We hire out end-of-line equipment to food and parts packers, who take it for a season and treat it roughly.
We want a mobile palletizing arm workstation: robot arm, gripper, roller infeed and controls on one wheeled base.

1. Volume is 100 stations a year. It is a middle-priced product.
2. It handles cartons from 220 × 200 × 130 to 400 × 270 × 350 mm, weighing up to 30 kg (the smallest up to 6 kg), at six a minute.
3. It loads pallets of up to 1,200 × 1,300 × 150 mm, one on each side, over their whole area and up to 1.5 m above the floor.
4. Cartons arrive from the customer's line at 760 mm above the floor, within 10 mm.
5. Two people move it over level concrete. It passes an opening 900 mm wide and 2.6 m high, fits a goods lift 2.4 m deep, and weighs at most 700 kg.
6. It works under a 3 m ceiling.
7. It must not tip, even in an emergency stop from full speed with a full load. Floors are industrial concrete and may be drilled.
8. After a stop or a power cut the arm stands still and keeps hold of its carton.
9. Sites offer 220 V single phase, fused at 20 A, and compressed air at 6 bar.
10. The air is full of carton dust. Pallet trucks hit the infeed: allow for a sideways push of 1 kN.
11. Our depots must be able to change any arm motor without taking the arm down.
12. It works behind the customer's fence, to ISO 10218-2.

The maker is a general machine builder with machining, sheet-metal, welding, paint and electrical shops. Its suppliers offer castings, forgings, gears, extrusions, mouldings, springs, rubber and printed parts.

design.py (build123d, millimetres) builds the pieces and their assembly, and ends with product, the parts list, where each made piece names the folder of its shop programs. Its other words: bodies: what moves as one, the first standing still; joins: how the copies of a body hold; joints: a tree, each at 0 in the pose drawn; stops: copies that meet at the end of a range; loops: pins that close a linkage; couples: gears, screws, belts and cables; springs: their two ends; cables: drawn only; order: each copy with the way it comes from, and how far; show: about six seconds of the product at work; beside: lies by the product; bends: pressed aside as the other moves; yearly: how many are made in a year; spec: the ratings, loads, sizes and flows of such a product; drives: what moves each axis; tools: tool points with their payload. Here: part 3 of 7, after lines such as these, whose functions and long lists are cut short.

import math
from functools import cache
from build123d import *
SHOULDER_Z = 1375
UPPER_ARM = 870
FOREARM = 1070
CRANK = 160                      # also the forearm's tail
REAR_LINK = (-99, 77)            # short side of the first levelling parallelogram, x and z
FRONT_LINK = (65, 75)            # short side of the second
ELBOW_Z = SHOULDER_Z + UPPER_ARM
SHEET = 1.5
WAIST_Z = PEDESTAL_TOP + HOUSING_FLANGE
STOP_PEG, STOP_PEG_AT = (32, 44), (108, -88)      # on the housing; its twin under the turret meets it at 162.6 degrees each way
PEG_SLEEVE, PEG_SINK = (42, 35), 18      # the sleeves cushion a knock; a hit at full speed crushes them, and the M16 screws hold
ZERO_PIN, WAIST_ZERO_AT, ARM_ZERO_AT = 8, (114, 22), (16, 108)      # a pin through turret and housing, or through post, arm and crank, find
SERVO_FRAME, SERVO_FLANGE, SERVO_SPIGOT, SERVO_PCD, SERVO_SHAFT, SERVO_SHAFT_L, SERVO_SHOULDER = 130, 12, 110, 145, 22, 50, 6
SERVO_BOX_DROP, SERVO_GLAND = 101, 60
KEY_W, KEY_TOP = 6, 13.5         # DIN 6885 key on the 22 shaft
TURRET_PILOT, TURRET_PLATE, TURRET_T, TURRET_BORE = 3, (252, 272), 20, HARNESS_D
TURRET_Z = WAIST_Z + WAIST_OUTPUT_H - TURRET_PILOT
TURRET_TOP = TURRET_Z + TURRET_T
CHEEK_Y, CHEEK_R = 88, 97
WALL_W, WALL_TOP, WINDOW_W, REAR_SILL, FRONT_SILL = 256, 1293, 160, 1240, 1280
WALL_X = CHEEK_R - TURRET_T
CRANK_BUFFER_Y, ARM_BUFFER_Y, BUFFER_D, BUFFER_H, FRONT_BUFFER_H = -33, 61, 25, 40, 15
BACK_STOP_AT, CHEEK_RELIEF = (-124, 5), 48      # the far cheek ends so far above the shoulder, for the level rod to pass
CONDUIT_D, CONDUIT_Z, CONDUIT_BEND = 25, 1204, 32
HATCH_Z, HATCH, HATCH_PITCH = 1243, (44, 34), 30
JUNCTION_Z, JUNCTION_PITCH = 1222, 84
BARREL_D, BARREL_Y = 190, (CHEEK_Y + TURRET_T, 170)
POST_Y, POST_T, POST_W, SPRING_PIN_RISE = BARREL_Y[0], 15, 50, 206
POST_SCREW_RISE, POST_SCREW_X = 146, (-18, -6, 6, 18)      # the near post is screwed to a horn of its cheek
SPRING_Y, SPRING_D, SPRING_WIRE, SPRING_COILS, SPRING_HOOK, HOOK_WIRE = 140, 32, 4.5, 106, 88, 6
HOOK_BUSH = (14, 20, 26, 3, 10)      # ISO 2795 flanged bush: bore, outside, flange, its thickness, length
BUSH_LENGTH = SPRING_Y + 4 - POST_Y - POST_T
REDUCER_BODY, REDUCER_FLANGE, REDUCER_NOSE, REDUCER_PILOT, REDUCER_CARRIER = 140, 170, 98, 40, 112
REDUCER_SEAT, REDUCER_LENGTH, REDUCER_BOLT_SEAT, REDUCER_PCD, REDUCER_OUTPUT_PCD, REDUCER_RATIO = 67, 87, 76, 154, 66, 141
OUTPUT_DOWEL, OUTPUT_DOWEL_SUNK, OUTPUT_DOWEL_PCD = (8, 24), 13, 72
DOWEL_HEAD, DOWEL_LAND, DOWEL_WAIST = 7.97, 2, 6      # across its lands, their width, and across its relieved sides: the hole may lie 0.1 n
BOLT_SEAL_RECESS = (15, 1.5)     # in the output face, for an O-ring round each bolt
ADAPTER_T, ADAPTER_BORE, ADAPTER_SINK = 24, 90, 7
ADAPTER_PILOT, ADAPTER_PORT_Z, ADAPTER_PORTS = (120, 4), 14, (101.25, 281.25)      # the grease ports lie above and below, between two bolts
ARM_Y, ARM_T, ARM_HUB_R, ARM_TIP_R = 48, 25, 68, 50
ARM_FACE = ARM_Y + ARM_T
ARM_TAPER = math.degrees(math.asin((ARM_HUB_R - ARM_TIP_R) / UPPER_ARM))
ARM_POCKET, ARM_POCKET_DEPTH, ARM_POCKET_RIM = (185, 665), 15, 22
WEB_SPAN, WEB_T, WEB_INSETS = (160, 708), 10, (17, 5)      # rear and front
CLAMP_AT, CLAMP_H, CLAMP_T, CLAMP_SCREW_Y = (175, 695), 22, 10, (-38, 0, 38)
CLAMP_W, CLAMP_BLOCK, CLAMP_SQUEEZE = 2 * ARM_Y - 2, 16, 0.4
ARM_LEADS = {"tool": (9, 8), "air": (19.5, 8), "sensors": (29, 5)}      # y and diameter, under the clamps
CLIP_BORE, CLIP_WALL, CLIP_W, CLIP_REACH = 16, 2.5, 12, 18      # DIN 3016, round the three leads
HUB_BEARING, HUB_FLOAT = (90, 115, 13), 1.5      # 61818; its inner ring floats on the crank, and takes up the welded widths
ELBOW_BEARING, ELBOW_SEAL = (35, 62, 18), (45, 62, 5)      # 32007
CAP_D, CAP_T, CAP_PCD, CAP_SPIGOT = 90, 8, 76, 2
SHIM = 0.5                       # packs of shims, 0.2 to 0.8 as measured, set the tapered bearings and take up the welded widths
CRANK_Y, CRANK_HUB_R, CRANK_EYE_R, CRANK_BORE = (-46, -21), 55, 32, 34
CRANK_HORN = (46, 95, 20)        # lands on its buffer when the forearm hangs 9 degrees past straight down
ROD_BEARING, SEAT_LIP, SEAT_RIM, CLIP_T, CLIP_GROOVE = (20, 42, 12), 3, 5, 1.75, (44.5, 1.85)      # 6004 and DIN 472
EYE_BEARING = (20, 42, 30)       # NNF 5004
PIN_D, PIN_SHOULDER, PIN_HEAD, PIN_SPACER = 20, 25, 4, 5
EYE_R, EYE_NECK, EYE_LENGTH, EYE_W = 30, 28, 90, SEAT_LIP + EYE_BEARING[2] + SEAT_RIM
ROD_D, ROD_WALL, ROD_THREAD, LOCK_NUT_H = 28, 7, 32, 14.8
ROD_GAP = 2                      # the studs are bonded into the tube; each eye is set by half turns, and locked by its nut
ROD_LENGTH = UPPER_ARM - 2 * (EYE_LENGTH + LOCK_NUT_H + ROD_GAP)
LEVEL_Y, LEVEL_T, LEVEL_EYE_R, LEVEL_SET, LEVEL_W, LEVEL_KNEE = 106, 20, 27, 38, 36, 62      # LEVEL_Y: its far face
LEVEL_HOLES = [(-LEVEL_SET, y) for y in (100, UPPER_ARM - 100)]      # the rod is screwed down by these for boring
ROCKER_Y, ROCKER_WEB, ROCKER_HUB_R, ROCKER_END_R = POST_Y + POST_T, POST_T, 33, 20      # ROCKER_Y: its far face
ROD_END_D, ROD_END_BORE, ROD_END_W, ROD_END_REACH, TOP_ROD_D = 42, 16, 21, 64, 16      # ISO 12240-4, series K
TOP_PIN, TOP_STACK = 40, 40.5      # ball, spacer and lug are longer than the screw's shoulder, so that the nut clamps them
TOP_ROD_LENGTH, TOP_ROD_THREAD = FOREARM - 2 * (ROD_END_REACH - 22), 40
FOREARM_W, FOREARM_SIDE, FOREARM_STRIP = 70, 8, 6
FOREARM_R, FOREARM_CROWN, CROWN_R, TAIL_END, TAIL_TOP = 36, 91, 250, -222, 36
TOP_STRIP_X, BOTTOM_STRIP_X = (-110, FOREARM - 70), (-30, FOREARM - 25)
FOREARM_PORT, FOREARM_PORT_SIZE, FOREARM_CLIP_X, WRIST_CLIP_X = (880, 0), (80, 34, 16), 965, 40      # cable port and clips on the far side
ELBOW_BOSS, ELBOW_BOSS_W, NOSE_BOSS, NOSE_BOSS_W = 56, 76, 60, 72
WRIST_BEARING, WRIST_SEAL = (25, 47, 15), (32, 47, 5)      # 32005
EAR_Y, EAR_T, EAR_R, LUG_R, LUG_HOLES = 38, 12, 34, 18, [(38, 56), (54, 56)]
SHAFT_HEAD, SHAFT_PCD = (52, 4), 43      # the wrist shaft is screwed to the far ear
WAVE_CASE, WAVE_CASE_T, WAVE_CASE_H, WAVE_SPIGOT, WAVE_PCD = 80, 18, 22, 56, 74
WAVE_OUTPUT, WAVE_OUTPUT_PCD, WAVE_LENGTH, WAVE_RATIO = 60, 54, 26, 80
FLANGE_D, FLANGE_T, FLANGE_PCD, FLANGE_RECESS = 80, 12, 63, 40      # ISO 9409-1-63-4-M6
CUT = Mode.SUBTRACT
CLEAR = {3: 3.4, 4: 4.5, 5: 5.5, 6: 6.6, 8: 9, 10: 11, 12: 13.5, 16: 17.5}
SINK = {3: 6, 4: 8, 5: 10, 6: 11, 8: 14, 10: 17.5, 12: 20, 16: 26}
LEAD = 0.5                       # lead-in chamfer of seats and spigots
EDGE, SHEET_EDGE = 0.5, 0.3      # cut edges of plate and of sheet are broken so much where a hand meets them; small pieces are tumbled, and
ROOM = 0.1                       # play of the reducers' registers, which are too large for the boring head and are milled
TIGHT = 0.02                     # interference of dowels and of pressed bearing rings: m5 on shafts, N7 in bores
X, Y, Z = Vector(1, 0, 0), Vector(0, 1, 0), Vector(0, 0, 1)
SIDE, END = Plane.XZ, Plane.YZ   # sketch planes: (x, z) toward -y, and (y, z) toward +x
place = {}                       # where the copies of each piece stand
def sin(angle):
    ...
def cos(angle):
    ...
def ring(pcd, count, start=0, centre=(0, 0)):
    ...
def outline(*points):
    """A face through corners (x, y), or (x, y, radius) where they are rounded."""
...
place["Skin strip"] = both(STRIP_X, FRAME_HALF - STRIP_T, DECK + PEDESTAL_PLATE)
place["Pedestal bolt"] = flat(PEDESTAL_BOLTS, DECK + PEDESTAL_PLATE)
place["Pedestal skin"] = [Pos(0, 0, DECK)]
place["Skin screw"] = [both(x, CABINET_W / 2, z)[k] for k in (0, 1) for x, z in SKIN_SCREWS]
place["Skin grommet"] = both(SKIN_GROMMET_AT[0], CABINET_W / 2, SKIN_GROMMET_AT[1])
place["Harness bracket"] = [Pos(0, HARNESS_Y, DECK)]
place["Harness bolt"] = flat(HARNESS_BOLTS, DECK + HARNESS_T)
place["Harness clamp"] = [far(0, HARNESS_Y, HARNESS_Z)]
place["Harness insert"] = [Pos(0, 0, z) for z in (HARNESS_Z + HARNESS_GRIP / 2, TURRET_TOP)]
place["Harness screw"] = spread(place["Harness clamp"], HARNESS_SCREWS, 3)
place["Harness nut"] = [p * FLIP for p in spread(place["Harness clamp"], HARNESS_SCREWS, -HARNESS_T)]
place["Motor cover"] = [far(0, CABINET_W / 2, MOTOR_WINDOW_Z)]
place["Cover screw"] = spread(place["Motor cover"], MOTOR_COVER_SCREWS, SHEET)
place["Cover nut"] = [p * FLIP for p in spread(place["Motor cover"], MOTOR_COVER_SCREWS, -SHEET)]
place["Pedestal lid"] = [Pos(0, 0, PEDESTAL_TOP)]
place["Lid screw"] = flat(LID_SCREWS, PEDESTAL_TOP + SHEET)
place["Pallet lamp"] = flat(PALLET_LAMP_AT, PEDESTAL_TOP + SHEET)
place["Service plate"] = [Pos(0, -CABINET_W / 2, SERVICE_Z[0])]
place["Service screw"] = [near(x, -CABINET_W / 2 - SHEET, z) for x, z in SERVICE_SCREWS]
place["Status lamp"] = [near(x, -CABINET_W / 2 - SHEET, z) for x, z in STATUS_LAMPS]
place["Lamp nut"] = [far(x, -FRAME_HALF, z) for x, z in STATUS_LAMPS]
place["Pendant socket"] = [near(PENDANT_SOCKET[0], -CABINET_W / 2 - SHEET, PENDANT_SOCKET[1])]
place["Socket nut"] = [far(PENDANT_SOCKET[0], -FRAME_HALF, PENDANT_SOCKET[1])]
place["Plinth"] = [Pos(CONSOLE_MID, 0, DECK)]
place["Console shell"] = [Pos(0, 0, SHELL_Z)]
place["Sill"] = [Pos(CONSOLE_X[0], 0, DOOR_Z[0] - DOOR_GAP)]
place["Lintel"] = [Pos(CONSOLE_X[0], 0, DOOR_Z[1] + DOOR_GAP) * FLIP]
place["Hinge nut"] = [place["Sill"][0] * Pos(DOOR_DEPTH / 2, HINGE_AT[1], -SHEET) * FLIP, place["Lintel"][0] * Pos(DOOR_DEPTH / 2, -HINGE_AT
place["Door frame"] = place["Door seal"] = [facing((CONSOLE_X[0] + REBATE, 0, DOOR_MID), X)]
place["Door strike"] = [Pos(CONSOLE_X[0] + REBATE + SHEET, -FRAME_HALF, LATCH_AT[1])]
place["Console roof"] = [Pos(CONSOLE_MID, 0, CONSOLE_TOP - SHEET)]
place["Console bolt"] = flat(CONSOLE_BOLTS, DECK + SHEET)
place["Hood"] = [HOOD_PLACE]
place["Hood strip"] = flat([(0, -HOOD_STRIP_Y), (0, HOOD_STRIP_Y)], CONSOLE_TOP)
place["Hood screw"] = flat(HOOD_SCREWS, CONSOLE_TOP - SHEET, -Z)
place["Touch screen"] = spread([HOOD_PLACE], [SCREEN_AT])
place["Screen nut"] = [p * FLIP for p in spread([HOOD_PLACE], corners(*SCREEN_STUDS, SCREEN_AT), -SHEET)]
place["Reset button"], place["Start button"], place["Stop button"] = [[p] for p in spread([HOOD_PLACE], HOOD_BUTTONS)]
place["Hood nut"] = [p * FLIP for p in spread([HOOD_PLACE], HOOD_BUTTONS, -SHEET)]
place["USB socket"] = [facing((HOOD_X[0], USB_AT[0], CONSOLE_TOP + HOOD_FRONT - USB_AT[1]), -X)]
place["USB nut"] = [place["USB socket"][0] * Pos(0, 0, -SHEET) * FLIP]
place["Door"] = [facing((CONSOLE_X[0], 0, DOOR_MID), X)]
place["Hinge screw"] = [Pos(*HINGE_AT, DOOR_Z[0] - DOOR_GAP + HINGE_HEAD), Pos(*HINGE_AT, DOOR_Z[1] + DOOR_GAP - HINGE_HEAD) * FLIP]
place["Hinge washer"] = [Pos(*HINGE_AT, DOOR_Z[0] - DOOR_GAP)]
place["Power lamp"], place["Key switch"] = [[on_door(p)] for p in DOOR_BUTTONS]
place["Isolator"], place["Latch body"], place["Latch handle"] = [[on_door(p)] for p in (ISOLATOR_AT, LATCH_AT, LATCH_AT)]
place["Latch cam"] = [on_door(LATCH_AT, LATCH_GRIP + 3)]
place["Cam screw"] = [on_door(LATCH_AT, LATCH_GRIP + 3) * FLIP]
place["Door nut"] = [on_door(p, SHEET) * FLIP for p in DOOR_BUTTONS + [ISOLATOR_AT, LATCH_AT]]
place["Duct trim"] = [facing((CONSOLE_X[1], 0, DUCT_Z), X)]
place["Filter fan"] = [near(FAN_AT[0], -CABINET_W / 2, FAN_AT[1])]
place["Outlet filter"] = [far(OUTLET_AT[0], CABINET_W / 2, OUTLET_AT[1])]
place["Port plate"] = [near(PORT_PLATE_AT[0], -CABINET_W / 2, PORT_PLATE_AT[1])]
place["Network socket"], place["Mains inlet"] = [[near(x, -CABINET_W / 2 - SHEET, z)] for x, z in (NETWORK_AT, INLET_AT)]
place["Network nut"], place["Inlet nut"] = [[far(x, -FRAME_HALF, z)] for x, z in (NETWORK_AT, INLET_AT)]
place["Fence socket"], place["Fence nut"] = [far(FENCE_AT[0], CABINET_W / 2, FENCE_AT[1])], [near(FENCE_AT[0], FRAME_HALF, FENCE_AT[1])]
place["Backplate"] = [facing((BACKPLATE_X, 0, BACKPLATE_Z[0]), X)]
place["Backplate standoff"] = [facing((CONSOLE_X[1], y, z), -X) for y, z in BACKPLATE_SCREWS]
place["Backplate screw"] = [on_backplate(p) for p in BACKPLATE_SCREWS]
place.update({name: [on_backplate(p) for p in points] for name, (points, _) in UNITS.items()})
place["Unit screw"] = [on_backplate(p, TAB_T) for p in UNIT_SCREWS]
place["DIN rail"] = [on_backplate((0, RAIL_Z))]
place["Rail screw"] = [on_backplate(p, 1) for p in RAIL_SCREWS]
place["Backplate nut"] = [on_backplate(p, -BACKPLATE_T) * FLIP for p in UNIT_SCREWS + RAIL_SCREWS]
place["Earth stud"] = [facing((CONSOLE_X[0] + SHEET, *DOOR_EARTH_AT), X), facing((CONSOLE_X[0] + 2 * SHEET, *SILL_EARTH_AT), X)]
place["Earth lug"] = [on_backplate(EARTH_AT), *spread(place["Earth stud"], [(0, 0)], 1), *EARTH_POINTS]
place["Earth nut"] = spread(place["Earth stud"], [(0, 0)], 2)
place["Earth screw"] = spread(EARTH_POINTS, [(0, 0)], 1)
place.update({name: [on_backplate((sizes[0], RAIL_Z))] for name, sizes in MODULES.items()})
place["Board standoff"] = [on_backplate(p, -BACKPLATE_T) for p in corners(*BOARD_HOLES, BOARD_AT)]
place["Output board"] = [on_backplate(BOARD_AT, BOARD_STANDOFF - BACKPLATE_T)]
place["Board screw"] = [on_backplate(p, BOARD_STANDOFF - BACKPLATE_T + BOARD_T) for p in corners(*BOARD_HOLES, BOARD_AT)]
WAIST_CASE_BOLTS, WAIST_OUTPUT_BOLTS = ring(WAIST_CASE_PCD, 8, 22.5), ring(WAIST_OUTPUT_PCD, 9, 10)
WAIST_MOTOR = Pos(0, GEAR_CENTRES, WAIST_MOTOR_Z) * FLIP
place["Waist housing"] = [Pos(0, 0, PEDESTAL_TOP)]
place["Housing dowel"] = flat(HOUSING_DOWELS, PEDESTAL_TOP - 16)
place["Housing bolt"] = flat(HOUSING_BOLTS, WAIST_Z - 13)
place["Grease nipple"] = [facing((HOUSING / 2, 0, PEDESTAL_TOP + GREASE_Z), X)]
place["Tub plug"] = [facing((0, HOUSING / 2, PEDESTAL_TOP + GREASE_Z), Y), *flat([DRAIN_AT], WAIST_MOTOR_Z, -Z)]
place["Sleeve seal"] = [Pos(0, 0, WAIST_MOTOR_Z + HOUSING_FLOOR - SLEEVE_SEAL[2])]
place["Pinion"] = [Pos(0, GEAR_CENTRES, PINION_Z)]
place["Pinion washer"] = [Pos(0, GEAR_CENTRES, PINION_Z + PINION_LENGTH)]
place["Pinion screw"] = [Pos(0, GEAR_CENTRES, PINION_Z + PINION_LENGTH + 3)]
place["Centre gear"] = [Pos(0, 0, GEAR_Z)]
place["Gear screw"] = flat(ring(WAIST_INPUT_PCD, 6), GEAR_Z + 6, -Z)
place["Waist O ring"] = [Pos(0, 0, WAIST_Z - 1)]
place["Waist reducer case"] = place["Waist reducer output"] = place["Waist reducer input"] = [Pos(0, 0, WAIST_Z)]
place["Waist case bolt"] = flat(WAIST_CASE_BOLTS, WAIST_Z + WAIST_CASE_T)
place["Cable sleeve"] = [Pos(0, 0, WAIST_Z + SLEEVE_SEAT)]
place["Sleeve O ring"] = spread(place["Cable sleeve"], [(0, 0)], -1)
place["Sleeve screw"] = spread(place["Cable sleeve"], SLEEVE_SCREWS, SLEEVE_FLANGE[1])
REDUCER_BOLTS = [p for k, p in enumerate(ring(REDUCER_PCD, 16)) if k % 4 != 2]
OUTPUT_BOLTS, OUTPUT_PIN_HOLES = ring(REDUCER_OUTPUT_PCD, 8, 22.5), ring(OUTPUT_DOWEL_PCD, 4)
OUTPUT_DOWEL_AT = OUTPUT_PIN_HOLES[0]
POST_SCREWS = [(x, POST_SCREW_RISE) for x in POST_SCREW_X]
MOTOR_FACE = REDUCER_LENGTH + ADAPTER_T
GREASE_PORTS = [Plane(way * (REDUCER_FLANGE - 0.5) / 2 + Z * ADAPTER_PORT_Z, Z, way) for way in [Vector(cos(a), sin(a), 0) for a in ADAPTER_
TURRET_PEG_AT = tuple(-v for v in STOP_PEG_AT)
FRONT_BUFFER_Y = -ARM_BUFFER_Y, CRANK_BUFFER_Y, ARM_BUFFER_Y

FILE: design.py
def cheek(*crown):
    """The shoulder axis is the origin; the crown's corners run from +x over to -x."""
    foot, step = TURRET_TOP - SHOULDER_Z, WALL_TOP - SHOULDER_Z
    with BuildPart() as plate:
        pad(outline((-WALL_X, foot), (WALL_X, foot), (WALL_X, step), (CHEEK_R, step), *crown, (-CHEEK_R, step), (-WALL_X, step)), 0, TURRET_T)
        hole(REDUCER_BODY + 2, 0, TURRET_T)
        hole(CONDUIT_D, 0, TURRET_T, [(0, CONDUIT_Z - SHOULDER_Z)])
        hole(16, 0, TURRET_T, [(0, HATCH_Z - SHOULDER_Z)])
        tapped(4, TURRET_T, TURRET_T - 10, [(s * HATCH_PITCH / 2, HATCH_Z - SHOULDER_Z) for s in (-1, 1)])
    return plate.part


def make_turret_cheek():
    """Its horn carries the spring post."""
    half, top = POST_W / 2, POST_SCREW_RISE + 10
    with BuildPart() as plate:
        add(cheek((CHEEK_R, CHEEK_R, CHEEK_R), (-CHEEK_R, CHEEK_R, CHEEK_R)))
        pad(outline((-half - 20, 80), (half + 20, 80), (half, 110, 40), (half, top, 5), (-half, top, 5), (-half, 110, 40)), 0, TURRET_T)
        hole(6, 0, TURRET_T, POST_SCREWS)
    return plate.part


def make_far_cheek():
    """x points rearward. Its horn carries the peg that stops the upper arm."""
    (x, z), reach, top = (-BACK_STOP_AT[0], BACK_STOP_AT[1]), STOP_PEG[0] / 2 + 4, CHEEK_RELIEF
    with BuildPart() as plate:
        add(cheek((x + reach, z - reach, reach), (x + reach, z + reach, reach), (CHEEK_R - 12, z + reach + 12, 8), (50, top), (-50, top), (-CHEEK_R, top - 20, 10)))
        hole(16, 0, TURRET_T, [(x, z)])
    return plate.part


def turret_wall(sill, buffers):
    """x is the product's y; the ends stand out beside the cheeks as ribs."""
    w, u, top, low = WALL_W / 2, WINDOW_W / 2, WALL_TOP - TURRET_TOP, sill - TURRET_TOP
    with BuildPart() as wall:
        pad(outline((-w, 0), (w, 0), (w, top, 5), (u, top), (u, low, 5), (-u, low, 5), (-u, top), (-w, top, 5)), 0, TURRET_T)
        tapped(8, -low, 15 - low, [(y, TURRET_T / 2) for y in buffers], SIDE)
    return wall.part


def make_rear_wall():
    with BuildPart() as wall:
        add(turret_wall(REAR_SILL, [CRANK_BUFFER_Y]))
        tapped(4, 0, 10, [(s * JUNCTION_PITCH / 2, JUNCTION_Z - TURRET_TOP) for s in (-1, 1)])
        hole(16, 0, TURRET_T, [(10, JUNCTION_Z - TURRET_TOP)])
    return wall.part


def make_front_wall():
    return turret_wall(FRONT_SILL, FRONT_BUFFER_Y)


BARREL_LENGTH, BARREL_SEAT = BARREL_Y[1] - BARREL_Y[0], ARM_FACE + REDUCER_SEAT - BARREL_Y[0]


def make_barrel():
    with BuildPart() as barrel:
        turned((REDUCER_BODY + ROOM, 0), (BARREL_D, 0), (BARREL_D, BARREL_LENGTH, 5), (REDUCER_FLANGE, BARREL_LENGTH, LEAD), (REDUCER_FLANGE, BARREL_SEAT), (REDUCER_BODY + ROOM, BARREL_SEAT, LEAD))
        tapped(6, BARREL_SEAT, BARREL_SEAT - 15, REDUCER_BOLTS)
    return barrel.part


def spring_post_outline():
    half = POST_W / 2
    return outline((-half, 60), (half, 60), (half, 155, 6), (18, 165, 6), (18, SPRING_PIN_RISE + 18, 18), (-18, SPRING_PIN_RISE + 18, 18), (-18, 165, 6), (-half, 155, 6))


def make_spring_post():
    """Sits on the near barrel; the shoulder axis is the origin."""
    with BuildPart() as post:
        pad(spring_post_outline(), 0, POST_T)
        hole(BARREL_D, 0, POST_T)
        hole(10, 0, POST_T, [(0, SPRING_PIN_RISE)])
        hole(CLEAR[6], 0, POST_T, POST_SCREWS)
    return post.part


def make_level_lug():
    """The far spring post, with the fixed end of the levelling linkage."""
    with BuildPart() as lug:
        pad(spring_post_outline(), 0, POST_T)
        pad(belt((-10, 90, 32), (*REAR_LINK, 24), (-75, 40, 22)), 0, POST_T)
        hole(BARREL_D, 0, POST_T)
        hole(10, 0, POST_T, [(0, SPRING_PIN_RISE)])
        hole(PIN_D, 0, POST_T, [REAR_LINK])
        hole(ZERO_PIN, 0, POST_T, [ARM_ZERO_AT])
    return lug.part


def make_hatch():
    with BuildPart() as cover:
        pad(panel(*HATCH, 3), 0, SHEET)
        hole(CLEAR[4], 0, SHEET, [(s * HATCH_PITCH / 2, 0) for s in (-1, 1)])
    return cover.part


def make_junction_box():
    with BuildPart() as box:
        pad(panel(JUNCTION_PITCH + 16, 30, 3), 0, 22)
        hole(CLEAR[4], 0, 22, [(s * JUNCTION_PITCH / 2, 0) for s in (-1, 1)])
        hole(SINK[4], 12, 22, [(s * JUNCTION_PITCH / 2, 0) for s in (-1, 1)])
    return box.part


CONDUIT_Y = ARM_FACE + MOTOR_FACE + SERVO_GLAND


def make_conduit():
    """From the cheek (z = 0) outward, and up into the motor's terminal box."""
    out, up = CONDUIT_Y - BARREL_Y[0], SHOULDER_Z - SERVO_BOX_DROP - CONDUIT_Z
    with BuildPart() as conduit:
        with BuildLine(END):
            FilletPolyline((0, -10), (0, out), (up + 8, out), radius=CONDUIT_BEND)
        with BuildSketch(Plane.XY.offset(-10)):
            Circle(CONDUIT_D / 2)
            Circle(CONDUIT_D / 2 - 3, mode=CUT)
        sweep()
        sleeve(CONDUIT_D - 2, CONDUIT_D + 7, 0, 16, 1)
    return conduit.part


def make_reducer_case():
    body, flange, bore = REDUCER_BODY - 0.03, REDUCER_FLANGE - 0.1, REDUCER_CARRIER + 0.1
    pilot, end = ADAPTER_PILOT[0] - 0.02, REDUCER_LENGTH + ADAPTER_PILOT[1]
    with BuildPart() as case:
        turned((bore, 11), (body, 11, 1), (body, REDUCER_SEAT), (flange, REDUCER_SEAT, LEAD), (flange, REDUCER_LENGTH, LEAD), (pilot, REDUCER_LENGTH), (pilot, end, LEAD), (bore, end),
               (bore, 62), (bore + 12, 62), (bore + 12, 32), (bore, 32))
        hole(CLEAR[6], REDUCER_SEAT, REDUCER_LENGTH, REDUCER_BOLTS)
    return case.part


def make_reducer_output():
    d, top = REDUCER_CARRIER, REDUCER_LENGTH - 1
    with BuildPart() as output:
        turned((0, -5), (REDUCER_PILOT - 0.03, -5, LEAD), (REDUCER_PILOT - 0.03, 0), (REDUCER_NOSE, 0), (REDUCER_NOSE, 11), (d, 11), (d, 32), (d + 12, 32), (d + 12, 62), (d, 62), (d, top),
               (34.1, top), (34.1, 44), (40.1, 44), (40.1, 24), (0, 24))
        hole(CLEAR[10], 0, top, OUTPUT_BOLTS)
        hole(SINK[10], REDUCER_BOLT_SEAT, top, OUTPUT_BOLTS)
        hole(BOLT_SEAL_RECESS[0], 0, BOLT_SEAL_RECESS[1], OUTPUT_BOLTS)
        hole(OUTPUT_DOWEL[0] + TIGHT, 0, OUTPUT_DOWEL_SUNK, OUTPUT_PIN_HOLES)
    return output.part

def make_output_dowel():
    """A round shank and a diamond head; it is pressed in with x along the reducer's radius, so that its two lands bear the torque."""
    (shank, length), land, waist = OUTPUT_DOWEL, DOWEL_LAND / 2, DOWEL_WAIST / 2
    corner = math.sqrt((DOWEL_HEAD / 2) ** 2 - land ** 2)
    with BuildPart() as dowel:
        turned((0, 0), (shank, 0, LEAD), (shank, OUTPUT_DOWEL_SUNK), (DOWEL_HEAD, OUTPUT_DOWEL_SUNK), (DOWEL_HEAD, length, shank / 10), (0, length))
        for s in (-1, 1):
            pad(outline((s * land, -corner), (s * waist, 0), (s * land, corner), (s * shank, corner), (s * shank, -corner)), OUTPUT_DOWEL_SUNK, length, mode=CUT)
    return dowel.part


def make_reducer_input():
    end = MOTOR_FACE - SERVO_SHOULDER
    with BuildPart() as gear:
        turned((0, 24), (40, 24), (40, 44), (34, 44), (34, end), (0, end))
        seat(SERVO_SHAFT, end, end - SERVO_SHAFT_L + 4)
        block(0, KEY_TOP + 0.3, -KEY_W / 2, KEY_W / 2, end - SERVO_SHAFT_L + 4, end, CUT)
    return gear.part


def make_motor_adapter():
    """Its two registers centre the motor on the reducer; an O-ring in each keeps the grease in."""
    (pilot, depth), outside = ADAPTER_PILOT, REDUCER_FLANGE - 0.5
    with BuildPart() as adapter:
        turned((ADAPTER_BORE, depth + 1), (pilot, depth + 1), (pilot, 2, 0.3), (pilot + 6, 2), (pilot + 6, 0), (outside, 0, LEAD), (outside, ADAPTER_T, 1), (SERVO_SPIGOT + 6, ADAPTER_T),
               (SERVO_SPIGOT + 6, ADAPTER_T - 2), (SERVO_SPIGOT, ADAPTER_T - 2, 0.3), (SERVO_SPIGOT, ADAPTER_T - 6), (ADAPTER_BORE, ADAPTER_T - 6))
        hole(CLEAR[6], 0, ADAPTER_T, REDUCER_BOLTS)
        hole(SINK[6], ADAPTER_T - ADAPTER_SINK, ADAPTER_T, REDUCER_BOLTS)
        hole(8, 0, ADAPTER_T, ring(SERVO_PCD, 4, 45))
        for port in GREASE_PORTS:
            hole(6, -12, 0, on=port)
            hole(core(6), -outside / 2, 0, on=port)
    return adapter.part


SHOULDERS = both(0, ARM_FACE, SHOULDER_Z)      # the near drive turns the crank, the far one the upper arm
place["Turret plate"] = [Pos(0, 0, TURRET_Z)]
place["Turret cheek"], place["Far cheek"] = [[p] for p in both(0, CHEEK_Y, SHOULDER_Z)]
place["Rear wall"], place["Front wall"] = [[facing((x, 0, TURRET_TOP), X)] for x in (-CHEEK_R, WALL_X)]
place["Barrel"] = both(0, BARREL_Y[0], SHOULDER_Z)
place["Spring post"] = [near(0, -POST_Y, SHOULDER_Z)]
place["Post screw"] = spread(place["Spring post"], POST_SCREWS, POST_T)
place["Level lug"] = [near(0, POST_Y + POST_T, SHOULDER_Z)]
place["Turret bolt"] = flat(WAIST_OUTPUT_BOLTS, TURRET_TOP)
place["Stop peg"] = [Pos(*STOP_PEG_AT, WAIST_Z), Pos(*TURRET_PEG_AT, TURRET_Z) * FLIP, near(BACK_STOP_AT[0], CHEEK_Y, SHOULDER_Z + BACK_STOP_AT[1])]
place["Peg screw"] = spread(place["Stop peg"], [(0, 0)], STOP_PEG[1] - PEG_SINK)
place["Peg sleeve"] = spread(place["Stop peg"], [(0, 0)], STOP_PEG[1] - PEG_SLEEVE[1] - 1)
place["Buffer"] = [Pos(TURRET_T / 2 - CHEEK_R, CRANK_BUFFER_Y, REAR_SILL)]
place["Front buffer"] = flat([(CHEEK_R - TURRET_T / 2, y) for y in FRONT_BUFFER_Y], FRONT_SILL)
place["Hatch"] = both(0, BARREL_Y[0], HATCH_Z)
place["Hatch screw"] = spread(place["Hatch"], [(s * HATCH_PITCH / 2, 0) for s in (-1, 1)], SHEET)
place["Junction box"] = [facing((-CHEEK_R, 0, JUNCTION_Z), -X)]
place["Junction screw"] = spread(place["Junction box"], [(s * JUNCTION_PITCH / 2, 0) for s in (-1, 1)], 12)
place["Conduit"] = both(0, BARREL_Y[0], CONDUIT_Z)
place["Reducer case"] = place["Reducer output"] = place["Reducer input"] = SHOULDERS
place["Bolt seal"] = spread(SHOULDERS, OUTPUT_BOLTS, BOLT_SEAL_RECESS[1] / 2)
place["Output bolt"] = spread(SHOULDERS, OUTPUT_BOLTS, REDUCER_BOLT_SEAT)
place["Output dowel"] = spread(SHOULDERS, [OUTPUT_DOWEL_AT], -OUTPUT_DOWEL_SUNK)
place["Adapter O ring"] = spread(SHOULDERS, [(0, 0)], REDUCER_LENGTH + 1)
place["Motor adapter"] = spread(SHOULDERS, [(0, 0)], REDUCER_LENGTH)
place["Adapter plug"] = [p * port.location * Pos(0, 0, -0.5) for p in place["Motor adapter"] for port in GREASE_PORTS]
place["Reducer bolt"] = spread(SHOULDERS, REDUCER_BOLTS, MOTOR_FACE - ADAPTER_SINK)
place["Servo stator"] = place["Servo cover"] = place["Servo rotor"] = [WAIST_MOTOR, *spread(SHOULDERS, [(0, 0)], MOTOR_FACE)]
place["Motor O ring"] = spread(place["Servo stator"], [(0, 0)], -1)
place["Servo bolt"] = spread(place["Servo stator"], ring(SERVO_PCD, 4, 45), SERVO_FLANGE)


# ================================================================ upper arm
CAP_SCREWS = ring(CAP_PCD, 6, 30)


def arm_edge(height):
    """Half the upper arm's depth, so far above the shoulder."""
    return (ARM_HUB_R - height * sin(ARM_TAPER)) / cos(ARM_TAPER)


def arm_outline():
    return belt((0, 0, ARM_HUB_R), (0, UPPER_ARM, ARM_TIP_R))


def arm_pocket():
    low, high = ARM_POCKET
    a, b = arm_edge(low) - ARM_POCKET_RIM, arm_edge(high) - ARM_POCKET_RIM
    return outline((-a, low, 12), (a, low, 12), (b, high, 12), (-b, high, 12))


def arm_plate():
    """A side of the upper arm: the shoulder axis is the origin, and the inner face z = 0."""
    elbow = (0, UPPER_ARM)
    with BuildPart() as plate:
        pad(arm_outline(), 0, ARM_T)
        pad(arm_pocket(), 0, ARM_POCKET_DEPTH, mode=CUT)
        seat(ELBOW_BEARING[1], ARM_T, 0, elbow)
        tapped(6, ARM_T, ARM_T - 15, ring(CAP_PCD, 6, 30, elbow))
    return plate.part


def make_arm_near_plate():
    with BuildPart() as plate:
        add(arm_plate())
        hole(HUB_BEARING[1] - 7, 0, ARM_T)
        seat(HUB_BEARING[1] - TIGHT, ARM_T, ARM_T - HUB_BEARING[2] - HUB_FLOAT)
    return plate.part


def make_arm_far_plate():
    with BuildPart() as plate:
        add(arm_plate())
        seat(REDUCER_PILOT, ARM_T, 0)
        hole(10, 0, ARM_T, OUTPUT_BOLTS)
        reamed(OUTPUT_DOWEL[0] - TIGHT, ARM_T, ARM_T - OUTPUT_DOWEL_SUNK, [OUTPUT_DOWEL_AT])
        hole(ZERO_PIN, 0, ARM_T, [(-ARM_ZERO_AT[0], ARM_ZERO_AT[1])])
    return plate.part


def make_front_web():
    with BuildPart() as web:
        pad(oblong(-ARM_Y, ARM_Y, *WEB_SPAN), 0, WEB_T)
    return web.part


def make_rear_web():
    with BuildPart() as web:
        add(make_front_web())
        hole(CLEAR[5], 0, WEB_T, [(y, z) for y in CLAMP_SCREW_Y for z in CLAMP_AT])
    return web.part


def make_clamp_bar():
    """A rubber stop between the arms: the drive rod's eye lands on the lower one at 31 degrees, the forearm's tail on the upper one at 152."""
    with BuildPart() as bar:
        pad(panel(CLAMP_W, CLAMP_H, 2), 0, CLAMP_T)
        hole(SINK[5], 0, CLAMP_T, [(y, 0) for y in CLAMP_SCREW_Y])
    return bar.part


def make_cable_clamp():
    """Inside the arm; its screws draw it onto the leads, each in a groove a little shallower than itself."""
    with BuildPart() as clamp:
        pad(panel(CLAMP_W, CLAMP_H, 2), 0, CLAMP_BLOCK)
        for y, diameter in ARM_LEADS.values():
            pad(panel(diameter, CLAMP_H, 0, (-y, 0)), 0, diameter - CLAMP_SQUEEZE, mode=CUT)
        hole(5, 0, CLAMP_BLOCK, [(y, 0) for y in CLAMP_SCREW_Y])
    return clamp.part


CAP_STUB = ROCKER_Y - ARM_FACE - 0.5      # short, so that the spring's screw clamps the rocker's bearings
ROCKER_W = SEAT_LIP + 2 * ROD_BEARING[2] + SEAT_RIM


def make_elbow_cap():
    """Preloads the elbow bearing through its shims; its stub carries the spring, and on the far side the rocker."""
    shoulder, spigot = ROCKER_Y - ARM_FACE - ROCKER_W + SEAT_LIP, ELBOW_BEARING[1] - 0.05
    with BuildPart() as cap:
        turned((0, 1), (spigot - 8, 1), (spigot - 8, SHIM - CAP_SPIGOT), (spigot, SHIM - CAP_SPIGOT, 0.3), (spigot, 0), (CAP_D, 0), (CAP_D, CAP_T, 1), (PIN_SHOULDER + 6, CAP_T), (PIN_SHOULDER, CAP_T + 3),
               (PIN_SHOULDER, shoulder), (PIN_D, shoulder), (PIN_D, CAP_STUB, LEAD), (0, CAP_STUB))
        tapped(10, CAP_STUB, CAP_STUB - 17)
        hole(CLEAR[6], 0, CAP_T, CAP_SCREWS)
        hole(SINK[6], CAP_T - 4, CAP_T, CAP_SCREWS)
    return cap.part


HOOK_NECK = BUSH_LENGTH - HOOK_BUSH[4] - 0.5


def make_spring_bush():
    neck = HOOK_BUSH[0] - 0.04
    with BuildPart() as bush:
        turned((10.5, 0), (PIN_SHOULDER, 0), (PIN_SHOULDER, 4), (20, 7), (20, HOOK_NECK), (neck, HOOK_NECK), (neck, BUSH_LENGTH), (10.5, BUSH_LENGTH))
    return bush.part


def make_hook_bush():
    """Turns with the hook, so that the wire slides on nothing."""
    bore, outside, flange, thickness, length = HOOK_BUSH
    with BuildPart() as bush:
        turned((bore, 0), (flange, 0), (flange, thickness), (outside, thickness), (outside, length), (bore, length))
    return bush.part


SPRING_LENGTH = UPPER_ARM - SPRING_PIN_RISE


def make_spring():
    """Extension spring with a long swivel hook at each end; z runs from pin to pin. Its coils are drawn as rings."""
    w, eye, mean = SPRING_WIRE, (HOOK_BUSH[1] + HOOK_WIRE) / 2 + 0.2, (SPRING_D - SPRING_WIRE) / 2
    pitch = (SPRING_LENGTH - 2 * SPRING_HOOK) / SPRING_COILS
    ridges = [(2 * mean + d, SPRING_HOOK + (k + f) * pitch) for k in range(SPRING_COILS) for d, f in ((0, 0), (w, 0.5))]
    end, cone = SPRING_LENGTH - SPRING_HOOK, HOOK_WIRE + 2
    with BuildPart() as spring:
        turned((0, SPRING_HOOK - 12), (cone, SPRING_HOOK - 12), *ridges, (2 * mean, end), (cone, end + 12), (0, end + 12), (0, end), (2 * mean - w, end - 8), (2 * mean - w, SPRING_HOOK + 8), (0, SPRING_HOOK))
        for z, way in ((0.2, 1), (SPRING_LENGTH - 0.2, -1)):
            with Locations(near(0, 0, z)):
                Torus(eye, HOOK_WIRE / 2)
            boss(HOOK_WIRE - 0.4, z + way * eye, z + way * (SPRING_HOOK - 10))
    return spring.part


ARM_PLATES = both(0, ARM_Y, SHOULDER_Z)
ELBOWS = both(0, ARM_FACE, ELBOW_Z)
WEBS = [Pos(0, 0, SHOULDER_Z) * Rot(0, -s * ARM_TAPER, 0) * facing((s * (ARM_HUB_R - inset - WEB_T), 0, 0), X * s, Y * s) for s, inset in zip((-1, 1), WEB_INSETS)]
CLAMPS = spread(WEBS[:1], [(0, z) for z in CLAMP_AT])
SPRING_PINS = [*both(0, POST_Y + POST_T, SHOULDER_Z + SPRING_PIN_RISE), near(0, -ARM_FACE - CAP_STUB, ELBOW_Z), far(0, ROCKER_Y, ELBOW_Z)]
place["Arm near plate"], place["Arm far plate"] = [[p] for p in ARM_PLATES]
place["Rear web"], place["Front web"] = [[p] for p in WEBS]
place["Clamp bar"] = spread(CLAMPS, [(0, 0)], WEB_T)
place["Cable clamp"] = [p * FLIP for p in CLAMPS]
place["Clamp screw"] = spread(CLAMPS, [(y, 0) for y in CLAMP_SCREW_Y], WEB_T)
place["Hub outer ring"] = place["Hub inner ring"] = [near(0, HUB_BEARING[2] + HUB_FLOAT - ARM_FACE, SHOULDER_Z)]
place["Elbow seal"] = both(0, ARM_Y, ELBOW_Z)
place["Elbow outer ring"] = place["Elbow inner ring"] = both(0, ARM_Y + ELBOW_SEAL[2], ELBOW_Z)
place["Elbow shim"] = spread(ELBOWS, [(0, 0)], -CAP_SPIGOT)
place["Elbow cap"] = ELBOWS
place["Cap screw"] = spread(ELBOWS, CAP_SCREWS, CAP_T - 4)
place["Spring bush"] = SPRING_PINS
place["Hook bush"] = spread(SPRING_PINS, [(0, 0)], HOOK_NECK)
place["Spring washer"] = spread(SPRING_PINS, [(0, 0)], BUSH_LENGTH)
place["Spring screw"] = spread(SPRING_PINS, [(0, 0)], BUSH_LENGTH + 2)
place["Balancing spring"] = flat([(0, -SPRING_Y), (0, SPRING_Y)], SHOULDER_Z + SPRING_PIN_RISE)


# ================================================================ crank, rods and rocker
CRANK_T = CRANK_Y[1] - CRANK_Y[0]
CRANK_HUB_END = ARM_FACE + CRANK_Y[1]
HUB_SEAT, HUB_JOURNAL = HUB_BEARING[2] + 2 * HUB_FLOAT, HUB_BEARING[0] - 0.03


def crank_outline():
    return belt((0, 0, CRANK_HUB_R), CRANK_HORN, (*ARM_ZERO_AT, 14), (-98, 82, -60), (-CRANK, 0, CRANK_EYE_R), (-72, 28, 84))


def make_crank():
    """z runs from its inner face out to the reducer; the hub carries the upper arm's near bearing."""
    shoulder = CRANK_HUB_END - HUB_SEAT
    with BuildPart() as crank:
        pad(crank_outline(), 0, CRANK_T)
        turned((0, CRANK_T), (REDUCER_NOSE, CRANK_T), (REDUCER_NOSE, shoulder), (HUB_JOURNAL, shoulder), (HUB_JOURNAL, CRANK_HUB_END, LEAD), (0, CRANK_HUB_END))
        hole(CRANK_BORE, 0, CRANK_HUB_END)
        seat(REDUCER_PILOT, CRANK_HUB_END, CRANK_HUB_END - 6)
        tapped(10, CRANK_HUB_END, CRANK_HUB_END - 29, OUTPUT_BOLTS)
        reamed(OUTPUT_DOWEL[0] - TIGHT, CRANK_HUB_END, CRANK_HUB_END - OUTPUT_DOWEL_SUNK, [OUTPUT_DOWEL_AT])
        hole(PIN_D, 0, CRANK_T, [(-CRANK, 0)])
        hole(ZERO_PIN, 0, CRANK_T, [ARM_ZERO_AT])
    return crank.part


def eye_outline():
    neck, blend = EYE_NECK / 2, 40
    return belt((0, 0, EYE_R), (-neck - blend, 8 - EYE_LENGTH, -blend), (-neck, -EYE_LENGTH, 0), (neck, -EYE_LENGTH, 0), (neck + blend, 8 - EYE_LENGTH, -blend))


def make_rod_eye():
    with BuildPart() as eye:
        pad(eye_outline(), 0, EYE_W)
        bearing_seat(EYE_W)
        tapped(16, EYE_LENGTH, EYE_LENGTH - 30, [(0, EYE_W / 2)], SIDE)
    return eye.part


def make_drive_rod():
    with BuildPart() as rod:
        sleeve(ROD_D - 2 * ROD_WALL, ROD_D, 0, ROD_LENGTH)
        hole(16, 0, ROD_THREAD)
        hole(16, ROD_LENGTH - ROD_THREAD, ROD_LENGTH)
    return rod.part


def level_rod_outline():
    """Dog-legged, to pass behind the shoulder; the lower pin is the origin."""
    r, w, knee, top = LEVEL_EYE_R, LEVEL_W / 2, LEVEL_KNEE, UPPER_ARM
    hollow, heel = w + 40 - LEVEL_SET, 60 - w - LEVEL_SET
    return belt((0, 0, r), (hollow, knee + 25, -40), (hollow, top - knee - 25, -40), (0, top, r), (heel, top - knee - 15, 60), (heel, knee + 15, 60))


def make_level_rod():
    with BuildPart() as rod:
        pad(level_rod_outline(), 0, LEVEL_T)
        chamfer(rim_edges(rod, Z, -Z), EDGE)
        for y in (0, UPPER_ARM):
            bearing_seat(LEVEL_T, (0, y))
        hole(CLEAR[6], 0, LEVEL_T, LEVEL_HOLES)
    return rod.part


def rocker_outline():
    return belt((0, 0, ROCKER_HUB_R + 2), (*FRONT_LINK, ROCKER_END_R - 2), (-10, 105, -52), (*REAR_LINK, ROCKER_END_R))


def make_rocker():
    """z runs from its far face toward the arm; x points forward."""
    with BuildPart() as rocker:
        pad(rocker_outline(), 0, ROCKER_WEB)
        boss(2 * ROCKER_HUB_R, ROCKER_WEB, ROCKER_W)
        hole(ROD_BEARING[1] - 5, 0, ROCKER_W)
        seat(ROD_BEARING[1], 0, ROCKER_W - SEAT_LIP)
        hole(CLIP_GROOVE[0], SEAT_RIM - CLIP_GROOVE[1], SEAT_RIM)
        hole(PIN_D, 0, ROCKER_WEB, [REAR_LINK])
        hole(ROD_END_BORE, 0, ROCKER_WEB, [FRONT_LINK])
    return rocker.part


def headed_pin(length):
    """The head bears on the inner ring; a screw in the far end draws the stack tight."""
    with BuildPart() as pin:
        turned((0, -PIN_HEAD), (PIN_SHOULDER + 1, -PIN_HEAD, 1), (PIN_SHOULDER + 1, 0), (PIN_D, 0), (PIN_D, length, LEAD), (0, length))
        tapped(8, length, length - 16)
    return pin.part


CRANK_PIN = EYE_BEARING[2] + PIN_SPACER + CRANK_T - 0.5
LEVEL_PIN = ROD_BEARING[2] + PIN_SPACER + POST_T - 0.5


def make_crank_pin():
    return headed_pin(CRANK_PIN)


def make_level_pin():
    return headed_pin(LEVEL_PIN)


def make_pin_spacer():
    with BuildPart() as spacer:
        sleeve(PIN_D + 0.2, PIN_SHOULDER, 0, PIN_SPACER)
    return spacer.part


def fork_pin(journal, shoulder, shoulder_length, length, head):
    """Goes through one side of a fork, with its shoulder against the inner ring."""
    with BuildPart() as pin:
        turned((0, -head[1]), (head[0], -head[1], LEAD), (head[0], 0), (shoulder - 0.02, 0), (shoulder - 0.02, shoulder_length), (journal, shoulder_length), (journal, length, LEAD), (0, length))
        tapped(8, length, length - 16)
    return pin.part


def fork_sleeve(journal, shoulder, length):
    """Goes through the other side, over the pin's end; the screw draws it against the inner ring."""
    with BuildPart() as cup:
        turned((CLEAR[8], -4), (shoulder + 7, -4, 1), (shoulder + 7, 0), (shoulder - 0.02, 0), (shoulder - 0.02, length, 0.3), (journal + 0.04, length, 0.3), (journal + 0.04, 1), (CLEAR[8], 1))
    return cup.part


EYE_FACE = EYE_W / 2 - SEAT_LIP      # a bearing of the drive rod lies from here, on the near side, ...
EYE_BACK = EYE_W / 2 - SEAT_RIM      # ... to here
WRIST_HALF = EAR_Y + EAR_T
WRIST_RING = NOSE_BOSS_W / 2 - WRIST_SEAL[2]
WRIST_GAP = WRIST_RING - WRIST_BEARING[2]      # the inner rings begin here, on either side
SHAFT_SCREWS = ring(SHAFT_PCD, 3, 90)


def make_tail_pin():
    return fork_pin(PIN_D, PIN_SHOULDER, FOREARM_W / 2 - EYE_BACK, FOREARM_W - 2, (PIN_SHOULDER + 7, 3))


def make_tail_sleeve():
    return fork_sleeve(PIN_D, PIN_SHOULDER, FOREARM_W / 2 + SHIM - EYE_FACE)


def make_wrist_shaft():
    with BuildPart() as shaft:
        add(fork_pin(WRIST_BEARING[0], WRIST_SEAL[0], WRIST_HALF - WRIST_RING, 2 * WRIST_HALF - 2, SHAFT_HEAD))
        hole(CLEAR[4], -SHAFT_HEAD[1], 0, SHAFT_SCREWS)
    return shaft.part


def make_wrist_spacer():
    """With its shims it holds the inner rings apart, so that the screw's pull passes the rollers by."""
    with BuildPart() as spacer:
        sleeve(WRIST_BEARING[0] + 0.1, WRIST_SEAL[0], 0, 2 * WRIST_GAP - SHIM)
    return spacer.part


def make_wrist_sleeve():
    """It floats in the near ear, with air under its head."""
    return fork_sleeve(WRIST_BEARING[0], WRIST_SEAL[0], WRIST_HALF + SHIM - WRIST_RING)


def make_top_rod():
    with BuildPart() as rod:
        turned((0, 0), (TOP_ROD_D, 0, 1), (TOP_ROD_D, TOP_ROD_LENGTH, 1), (0, TOP_ROD_LENGTH))
    return rod.part


def make_rod_end():
    """The housing; its shank points along +x."""
    with BuildPart() as housing:
        turned((0, -7.5), (ROD_END_D, -7.5, 1.5), (ROD_END_D, 7.5, 1.5), (0, 7.5))
        turned((0, 15), (14, 15), (22, 28), (22, ROD_END_REACH - 8), (26, ROD_END_REACH - 8), (26, ROD_END_REACH), (0, ROD_END_REACH), on=END)
        Sphere(14.3, mode=CUT)
        hole(TOP_ROD_D, ROD_END_REACH - 28, ROD_END_REACH, on=END)
    return housing.part


def make_rod_end_ball():
    with BuildPart() as ball:
        Sphere(14.28)
        boss(40, -ROD_END_W / 2, ROD_END_W / 2, mode=Mode.INTERSECT)
        hole(ROD_END_BORE, -ROD_END_W, ROD_END_W)
    return ball.part

ROCKER_SPACER, LUG_SPACER = TOP_STACK - ROD_END_W - ROCKER_WEB, TOP_STACK - ROD_END_W - EAR_T
# The top rod runs askew: outside the upper arm's tip, which it passes as the forearm goes down, and in to the wrist's lug.
TOP_ROD_Y = POST_Y - ROCKER_SPACER - ROD_END_W / 2, WRIST_HALF + LUG_SPACER + ROD_END_W / 2


def make_rocker_spacer():
    with BuildPart() as spacer:
        turned((ROD_END_BORE + 0.1, 0), (20, 0), (26, 3), (26, ROCKER_SPACER), (ROD_END_BORE + 0.1, ROCKER_SPACER))
    return spacer.part


def make_lug_spacer():
    with BuildPart() as spacer:
        turned((ROD_END_BORE + 0.1, 0), (20, 0), (26, 3), (26, LUG_SPACER), (ROD_END_BORE + 0.1, LUG_SPACER))
    return spacer.part


ROD_PINS = [(-CRANK, SHOULDER_Z), (-CRANK, ELBOW_Z)]
LEVEL_PINS = [(REAR_LINK[0], z + REAR_LINK[1]) for z in (SHOULDER_Z, ELBOW_Z)]
TOP_PINS = [Vector(x + FRONT_LINK[0], y, ELBOW_Z + FRONT_LINK[1]) for x, y in zip((0, FOREARM), TOP_ROD_Y)]
TOP_WAY = (TOP_PINS[1] - TOP_PINS[0]).normalized()
ROD_AXES = [facing((-CRANK, 0, SHOULDER_Z + EYE_LENGTH), Z), facing((-CRANK, 0, ELBOW_Z - EYE_LENGTH), -Z)]
LEVEL_RING = LEVEL_Y - SEAT_LIP - ROD_BEARING[2]
place["Crank"] = [near(0, CRANK_Y[1], SHOULDER_Z)]
place["Rod eye"] = [far(-CRANK, -EYE_W / 2, SHOULDER_Z) * Rot(0, 0, 180), far(-CRANK, -EYE_W / 2, ELBOW_Z)]
place["Drive rod"] = [Pos(-CRANK, 0, SHOULDER_Z + EYE_LENGTH + LOCK_NUT_H + ROD_GAP)]
place["Rod nut"] = ROD_AXES
place["Rod stud"] = spread(ROD_AXES, [(0, 0)], 40)
place["Level rod"] = [near(REAR_LINK[0], LEVEL_Y, SHOULDER_Z + REAR_LINK[1])]
place["Rocker"] = [near(0, ROCKER_Y, ELBOW_Z)]
place["Eye outer ring"] = place["Eye inner ring"] = [far(x, -EYE_FACE, z) for x, z in ROD_PINS]
place["Rod outer ring"] = place["Rod inner ring"] = [far(x, LEVEL_RING, z) for x, z in LEVEL_PINS]
# A pair back to back, because the top rod pulls to one side of them.
place["Rocker outer ring"] = place["Rocker inner ring"] = [far(0, ROCKER_Y - SEAT_RIM - k * ROD_BEARING[2], ELBOW_Z) for k in (2, 1)]
place["Circlip"] = [far(x, EYE_BACK, z) for x, z in ROD_PINS] + [near(x, LEVEL_RING, z) for x, z in LEVEL_PINS] + [far(0, ROCKER_Y - SEAT_RIM, ELBOW_Z)]
place["Crank pin"] = [near(-CRANK, EYE_BACK, SHOULDER_Z)]
place["Level pin"] = [far(x, LEVEL_RING, z) for x, z in LEVEL_PINS]
place["Pin spacer"] = [near(-CRANK, -EYE_FACE, SHOULDER_Z), *[near(x, POST_Y, z) for x, z in LEVEL_PINS], near(0, ROCKER_Y, ELBOW_Z)]
place["Pin washer"] = [near(-CRANK, CRANK_Y[0], SHOULDER_Z), *[far(x, ROCKER_Y, z) for x, z in LEVEL_PINS]]
place["Tail pin"], place["Tail sleeve"] = [near(-CRANK, FOREARM_W / 2, ELBOW_Z)], [far(-CRANK, -FOREARM_W / 2 - SHIM, ELBOW_Z)]
place["Wrist shaft"], place["Wrist sleeve"] = [near(FOREARM, WRIST_HALF, ELBOW_Z)], [far(FOREARM, -WRIST_HALF - SHIM, ELBOW_Z)]
place["Pin screw"] = spread(place["Pin washer"], [(0, 0)], 4) + [p * FLIP for p in spread(place["Tail sleeve"] + place["Wrist sleeve"], [(0, 0)], -4)]
place["Tail shim"], place["Wrist shim"] = place["Tail sleeve"], [far(FOREARM, -WRIST_GAP, ELBOW_Z)]
place["Wrist spacer"] = [near(FOREARM, WRIST_GAP, ELBOW_Z)]
place["Shaft screw"] = [p * FLIP for p in spread(place["Wrist shaft"], SHAFT_SCREWS, -SHAFT_HEAD[1])]
place["Top rod"] = [facing((TOP_PINS[0] + TOP_PINS[1] - TOP_WAY * TOP_ROD_LENGTH) / 2, TOP_WAY)]
place["Rod end"] = [facing(pin, Z.cross(TOP_WAY), TOP_WAY * s) for pin, s in zip(TOP_PINS, (1, -1))]
place["Rod end ball"] = [near(*TOP_PINS[0]), far(*TOP_PINS[1])]
place["Top rod nut"] = [p * facing((ROD_END_REACH, 0, 0), X) for p in place["Rod end"]]
place["Rocker screw"], place["Lug screw"] = [[p * Pos(0, 0, ROD_END_W / 2)] for p in place["Rod end ball"]]
place["Rocker spacer"], place["Lug spacer"] = [[p * FLIP * Pos(0, 0, ROD_END_W / 2)] for p in place["Rod end ball"]]
place["Lug washer"] = [p * FLIP * Pos(0, 0, TOP_STACK) for p in place["Rocker screw"] + place["Lug screw"]]
place["Lug nut"] = spread(place["Lug washer"], [(0, 0)], 2.5)


# ================================================================ forearm: the elbow axis is the origin
FOREARM_SLOPE = math.degrees(math.atan2(FOREARM_CROWN, FOREARM) - math.asin(FOREARM_R / math.hypot(FOREARM_CROWN, FOREARM)))
FOREARM_INSIDE = FOREARM_W / 2 - FOREARM_SIDE


def forearm_top(x):
    return FOREARM_CROWN - x * sin(FOREARM_SLOPE) / cos(FOREARM_SLOPE) if x > 0 else FOREARM_CROWN - (FOREARM_CROWN - TAIL_TOP) * x / TAIL_END


def forearm_outline():
    r, nose = FOREARM_R, FOREARM + FOREARM_R
    return outline((TAIL_END, -r, 36), (nose, -r, r), (nose, forearm_top(nose), r), (0, FOREARM_CROWN, CROWN_R), (TAIL_END, TAIL_TOP, 42))


def forearm_side(outward):
    """The outer face's rim is broken; the inner one takes the welds."""
    with BuildPart() as side:
        pad(forearm_outline(), 0, FOREARM_SIDE)
        chamfer(rim_edges(side, outward), EDGE)
        hole(PIN_SHOULDER, 0, FOREARM_SIDE, [(-CRANK, 0)])
        hole(ELBOW_BOSS + 0.2, 0, FOREARM_SIDE)
        hole(NOSE_BOSS + 0.2, 0, FOREARM_SIDE, [(FOREARM, 0)])
    return side.part


def make_forearm_near_side():
    return forearm_side(Z)


def make_forearm_far_side():
    with BuildPart() as side:
        add(forearm_side(-Z))
        pad(panel(*FOREARM_PORT_SIZE, FOREARM_PORT), 0, FOREARM_SIDE, mode=CUT)
        hole(5, 0, FOREARM_SIDE, [(FOREARM_CLIP_X, -CLIP_REACH)])
    return side.part


def make_forearm_top():
    tail, nose = TOP_STRIP_X
    with BuildPart() as top:
        pad(strip([(nose, forearm_top(nose)), (0, FOREARM_CROWN), (tail, forearm_top(tail))], FOREARM_STRIP, CROWN_R - FOREARM_STRIP), -FOREARM_INSIDE, FOREARM_INSIDE, SIDE)
    return top.part


def make_forearm_bottom():
    with BuildPart() as bottom:
        pad(oblong(*BOTTOM_STRIP_X, -FOREARM_INSIDE, FOREARM_INSIDE), 0, FOREARM_STRIP)
    return bottom.part


def make_elbow_boss():
    with BuildPart() as hub:
        sleeve(ELBOW_BEARING[0], ELBOW_BOSS, 0, ELBOW_BOSS_W, LEAD)
        hole(8, -ELBOW_BOSS / 2, 0, [(0, ELBOW_BOSS_W / 2)], END)
    return hub.part


def make_nose_boss():
    depth, bore = WRIST_SEAL[2] + WRIST_BEARING[2], WRIST_BEARING[1] - TIGHT
    with BuildPart() as hub:
        turned((bore, 0, LEAD), (NOSE_BOSS, 0, LEAD), (NOSE_BOSS, NOSE_BOSS_W, LEAD), (bore, NOSE_BOSS_W, LEAD), (bore, NOSE_BOSS_W - depth), (bore - 6, NOSE_BOSS_W - depth), (bore - 6, depth), (bore, depth))
    return hub.part


ELBOW_SHAFT, ELBOW_JOURNAL, ELBOW_DIMPLE = 2 * (ARM_FACE - CAP_SPIGOT), ELBOW_BEARING[0] - 0.02, ELBOW_BEARING[0] / 2 - 2


def make_elbow_shaft():
    """Slides through boss and inner rings; a set screw in its dimple holds it."""
    with BuildPart() as shaft:
        turned((20, 0, LEAD), (ELBOW_JOURNAL, 0, 1), (ELBOW_JOURNAL, ELBOW_SHAFT, 1), (20, ELBOW_SHAFT, LEAD))
        hole(CLEAR[8], -ELBOW_JOURNAL / 2, -ELBOW_DIMPLE, [(0, ELBOW_SHAFT / 2)], END)
    return shaft.part


def make_elbow_spacer():
    """Also the track of the lip seal."""
    with BuildPart() as spacer:
        sleeve(ELBOW_BEARING[0] + 0.2, ELBOW_SEAL[0], 0, ARM_Y + ELBOW_SEAL[2] - ELBOW_BOSS_W / 2, LEAD)
    return spacer.part


place["Forearm near side"] = [near(0, -FOREARM_INSIDE, ELBOW_Z)]
place["Forearm far side"] = [near(0, FOREARM_W / 2, ELBOW_Z)]
place["Port trim"] = [far(FOREARM_PORT[0], FOREARM_W / 2, ELBOW_Z + FOREARM_PORT[1])]
place["Forearm top"] = [Pos(0, 0, ELBOW_Z)]
place["Forearm bottom"] = [Pos(0, 0, ELBOW_Z - FOREARM_R)]
place["Elbow boss"] = [near(0, ELBOW_BOSS_W / 2, ELBOW_Z)]
place["Nose boss"] = [near(FOREARM, NOSE_BOSS_W / 2, ELBOW_Z)]
place["Elbow shaft"] = [near(0, ELBOW_SHAFT / 2, ELBOW_Z)]
place["Elbow screw"] = [facing((-ELBOW_DIMPLE - 12, 0, ELBOW_Z), -X)]
place["Cable clip"] = [far(x, y, ELBOW_Z - CLIP_REACH) for x, y in ((FOREARM_CLIP_X, FOREARM_W / 2), (FOREARM + WRIST_CLIP_X, WRIST_HALF))]
place["Clip screw"] = spread(place["Cable clip"], [(0, 0)], 2)
place["Elbow spacer"] = both(0, ELBOW_BOSS_W / 2, ELBOW_Z)
place["Wrist outer ring"] = place["Wrist inner ring"] = both(FOREARM, WRIST_GAP, ELBOW_Z)
place["Wrist seal"] = both(FOREARM, WRIST_RING, ELBOW_Z)


# ================================================================ wrist and tool
WAVE_BOLTS, WAVE_OUTPUT_BOLTS, FLANGE_BOLTS = ring(WAVE_PCD, 12), ring(WAVE_OUTPUT_PCD, 8, 22.5), ring(FLANGE_PCD, 4, 45)
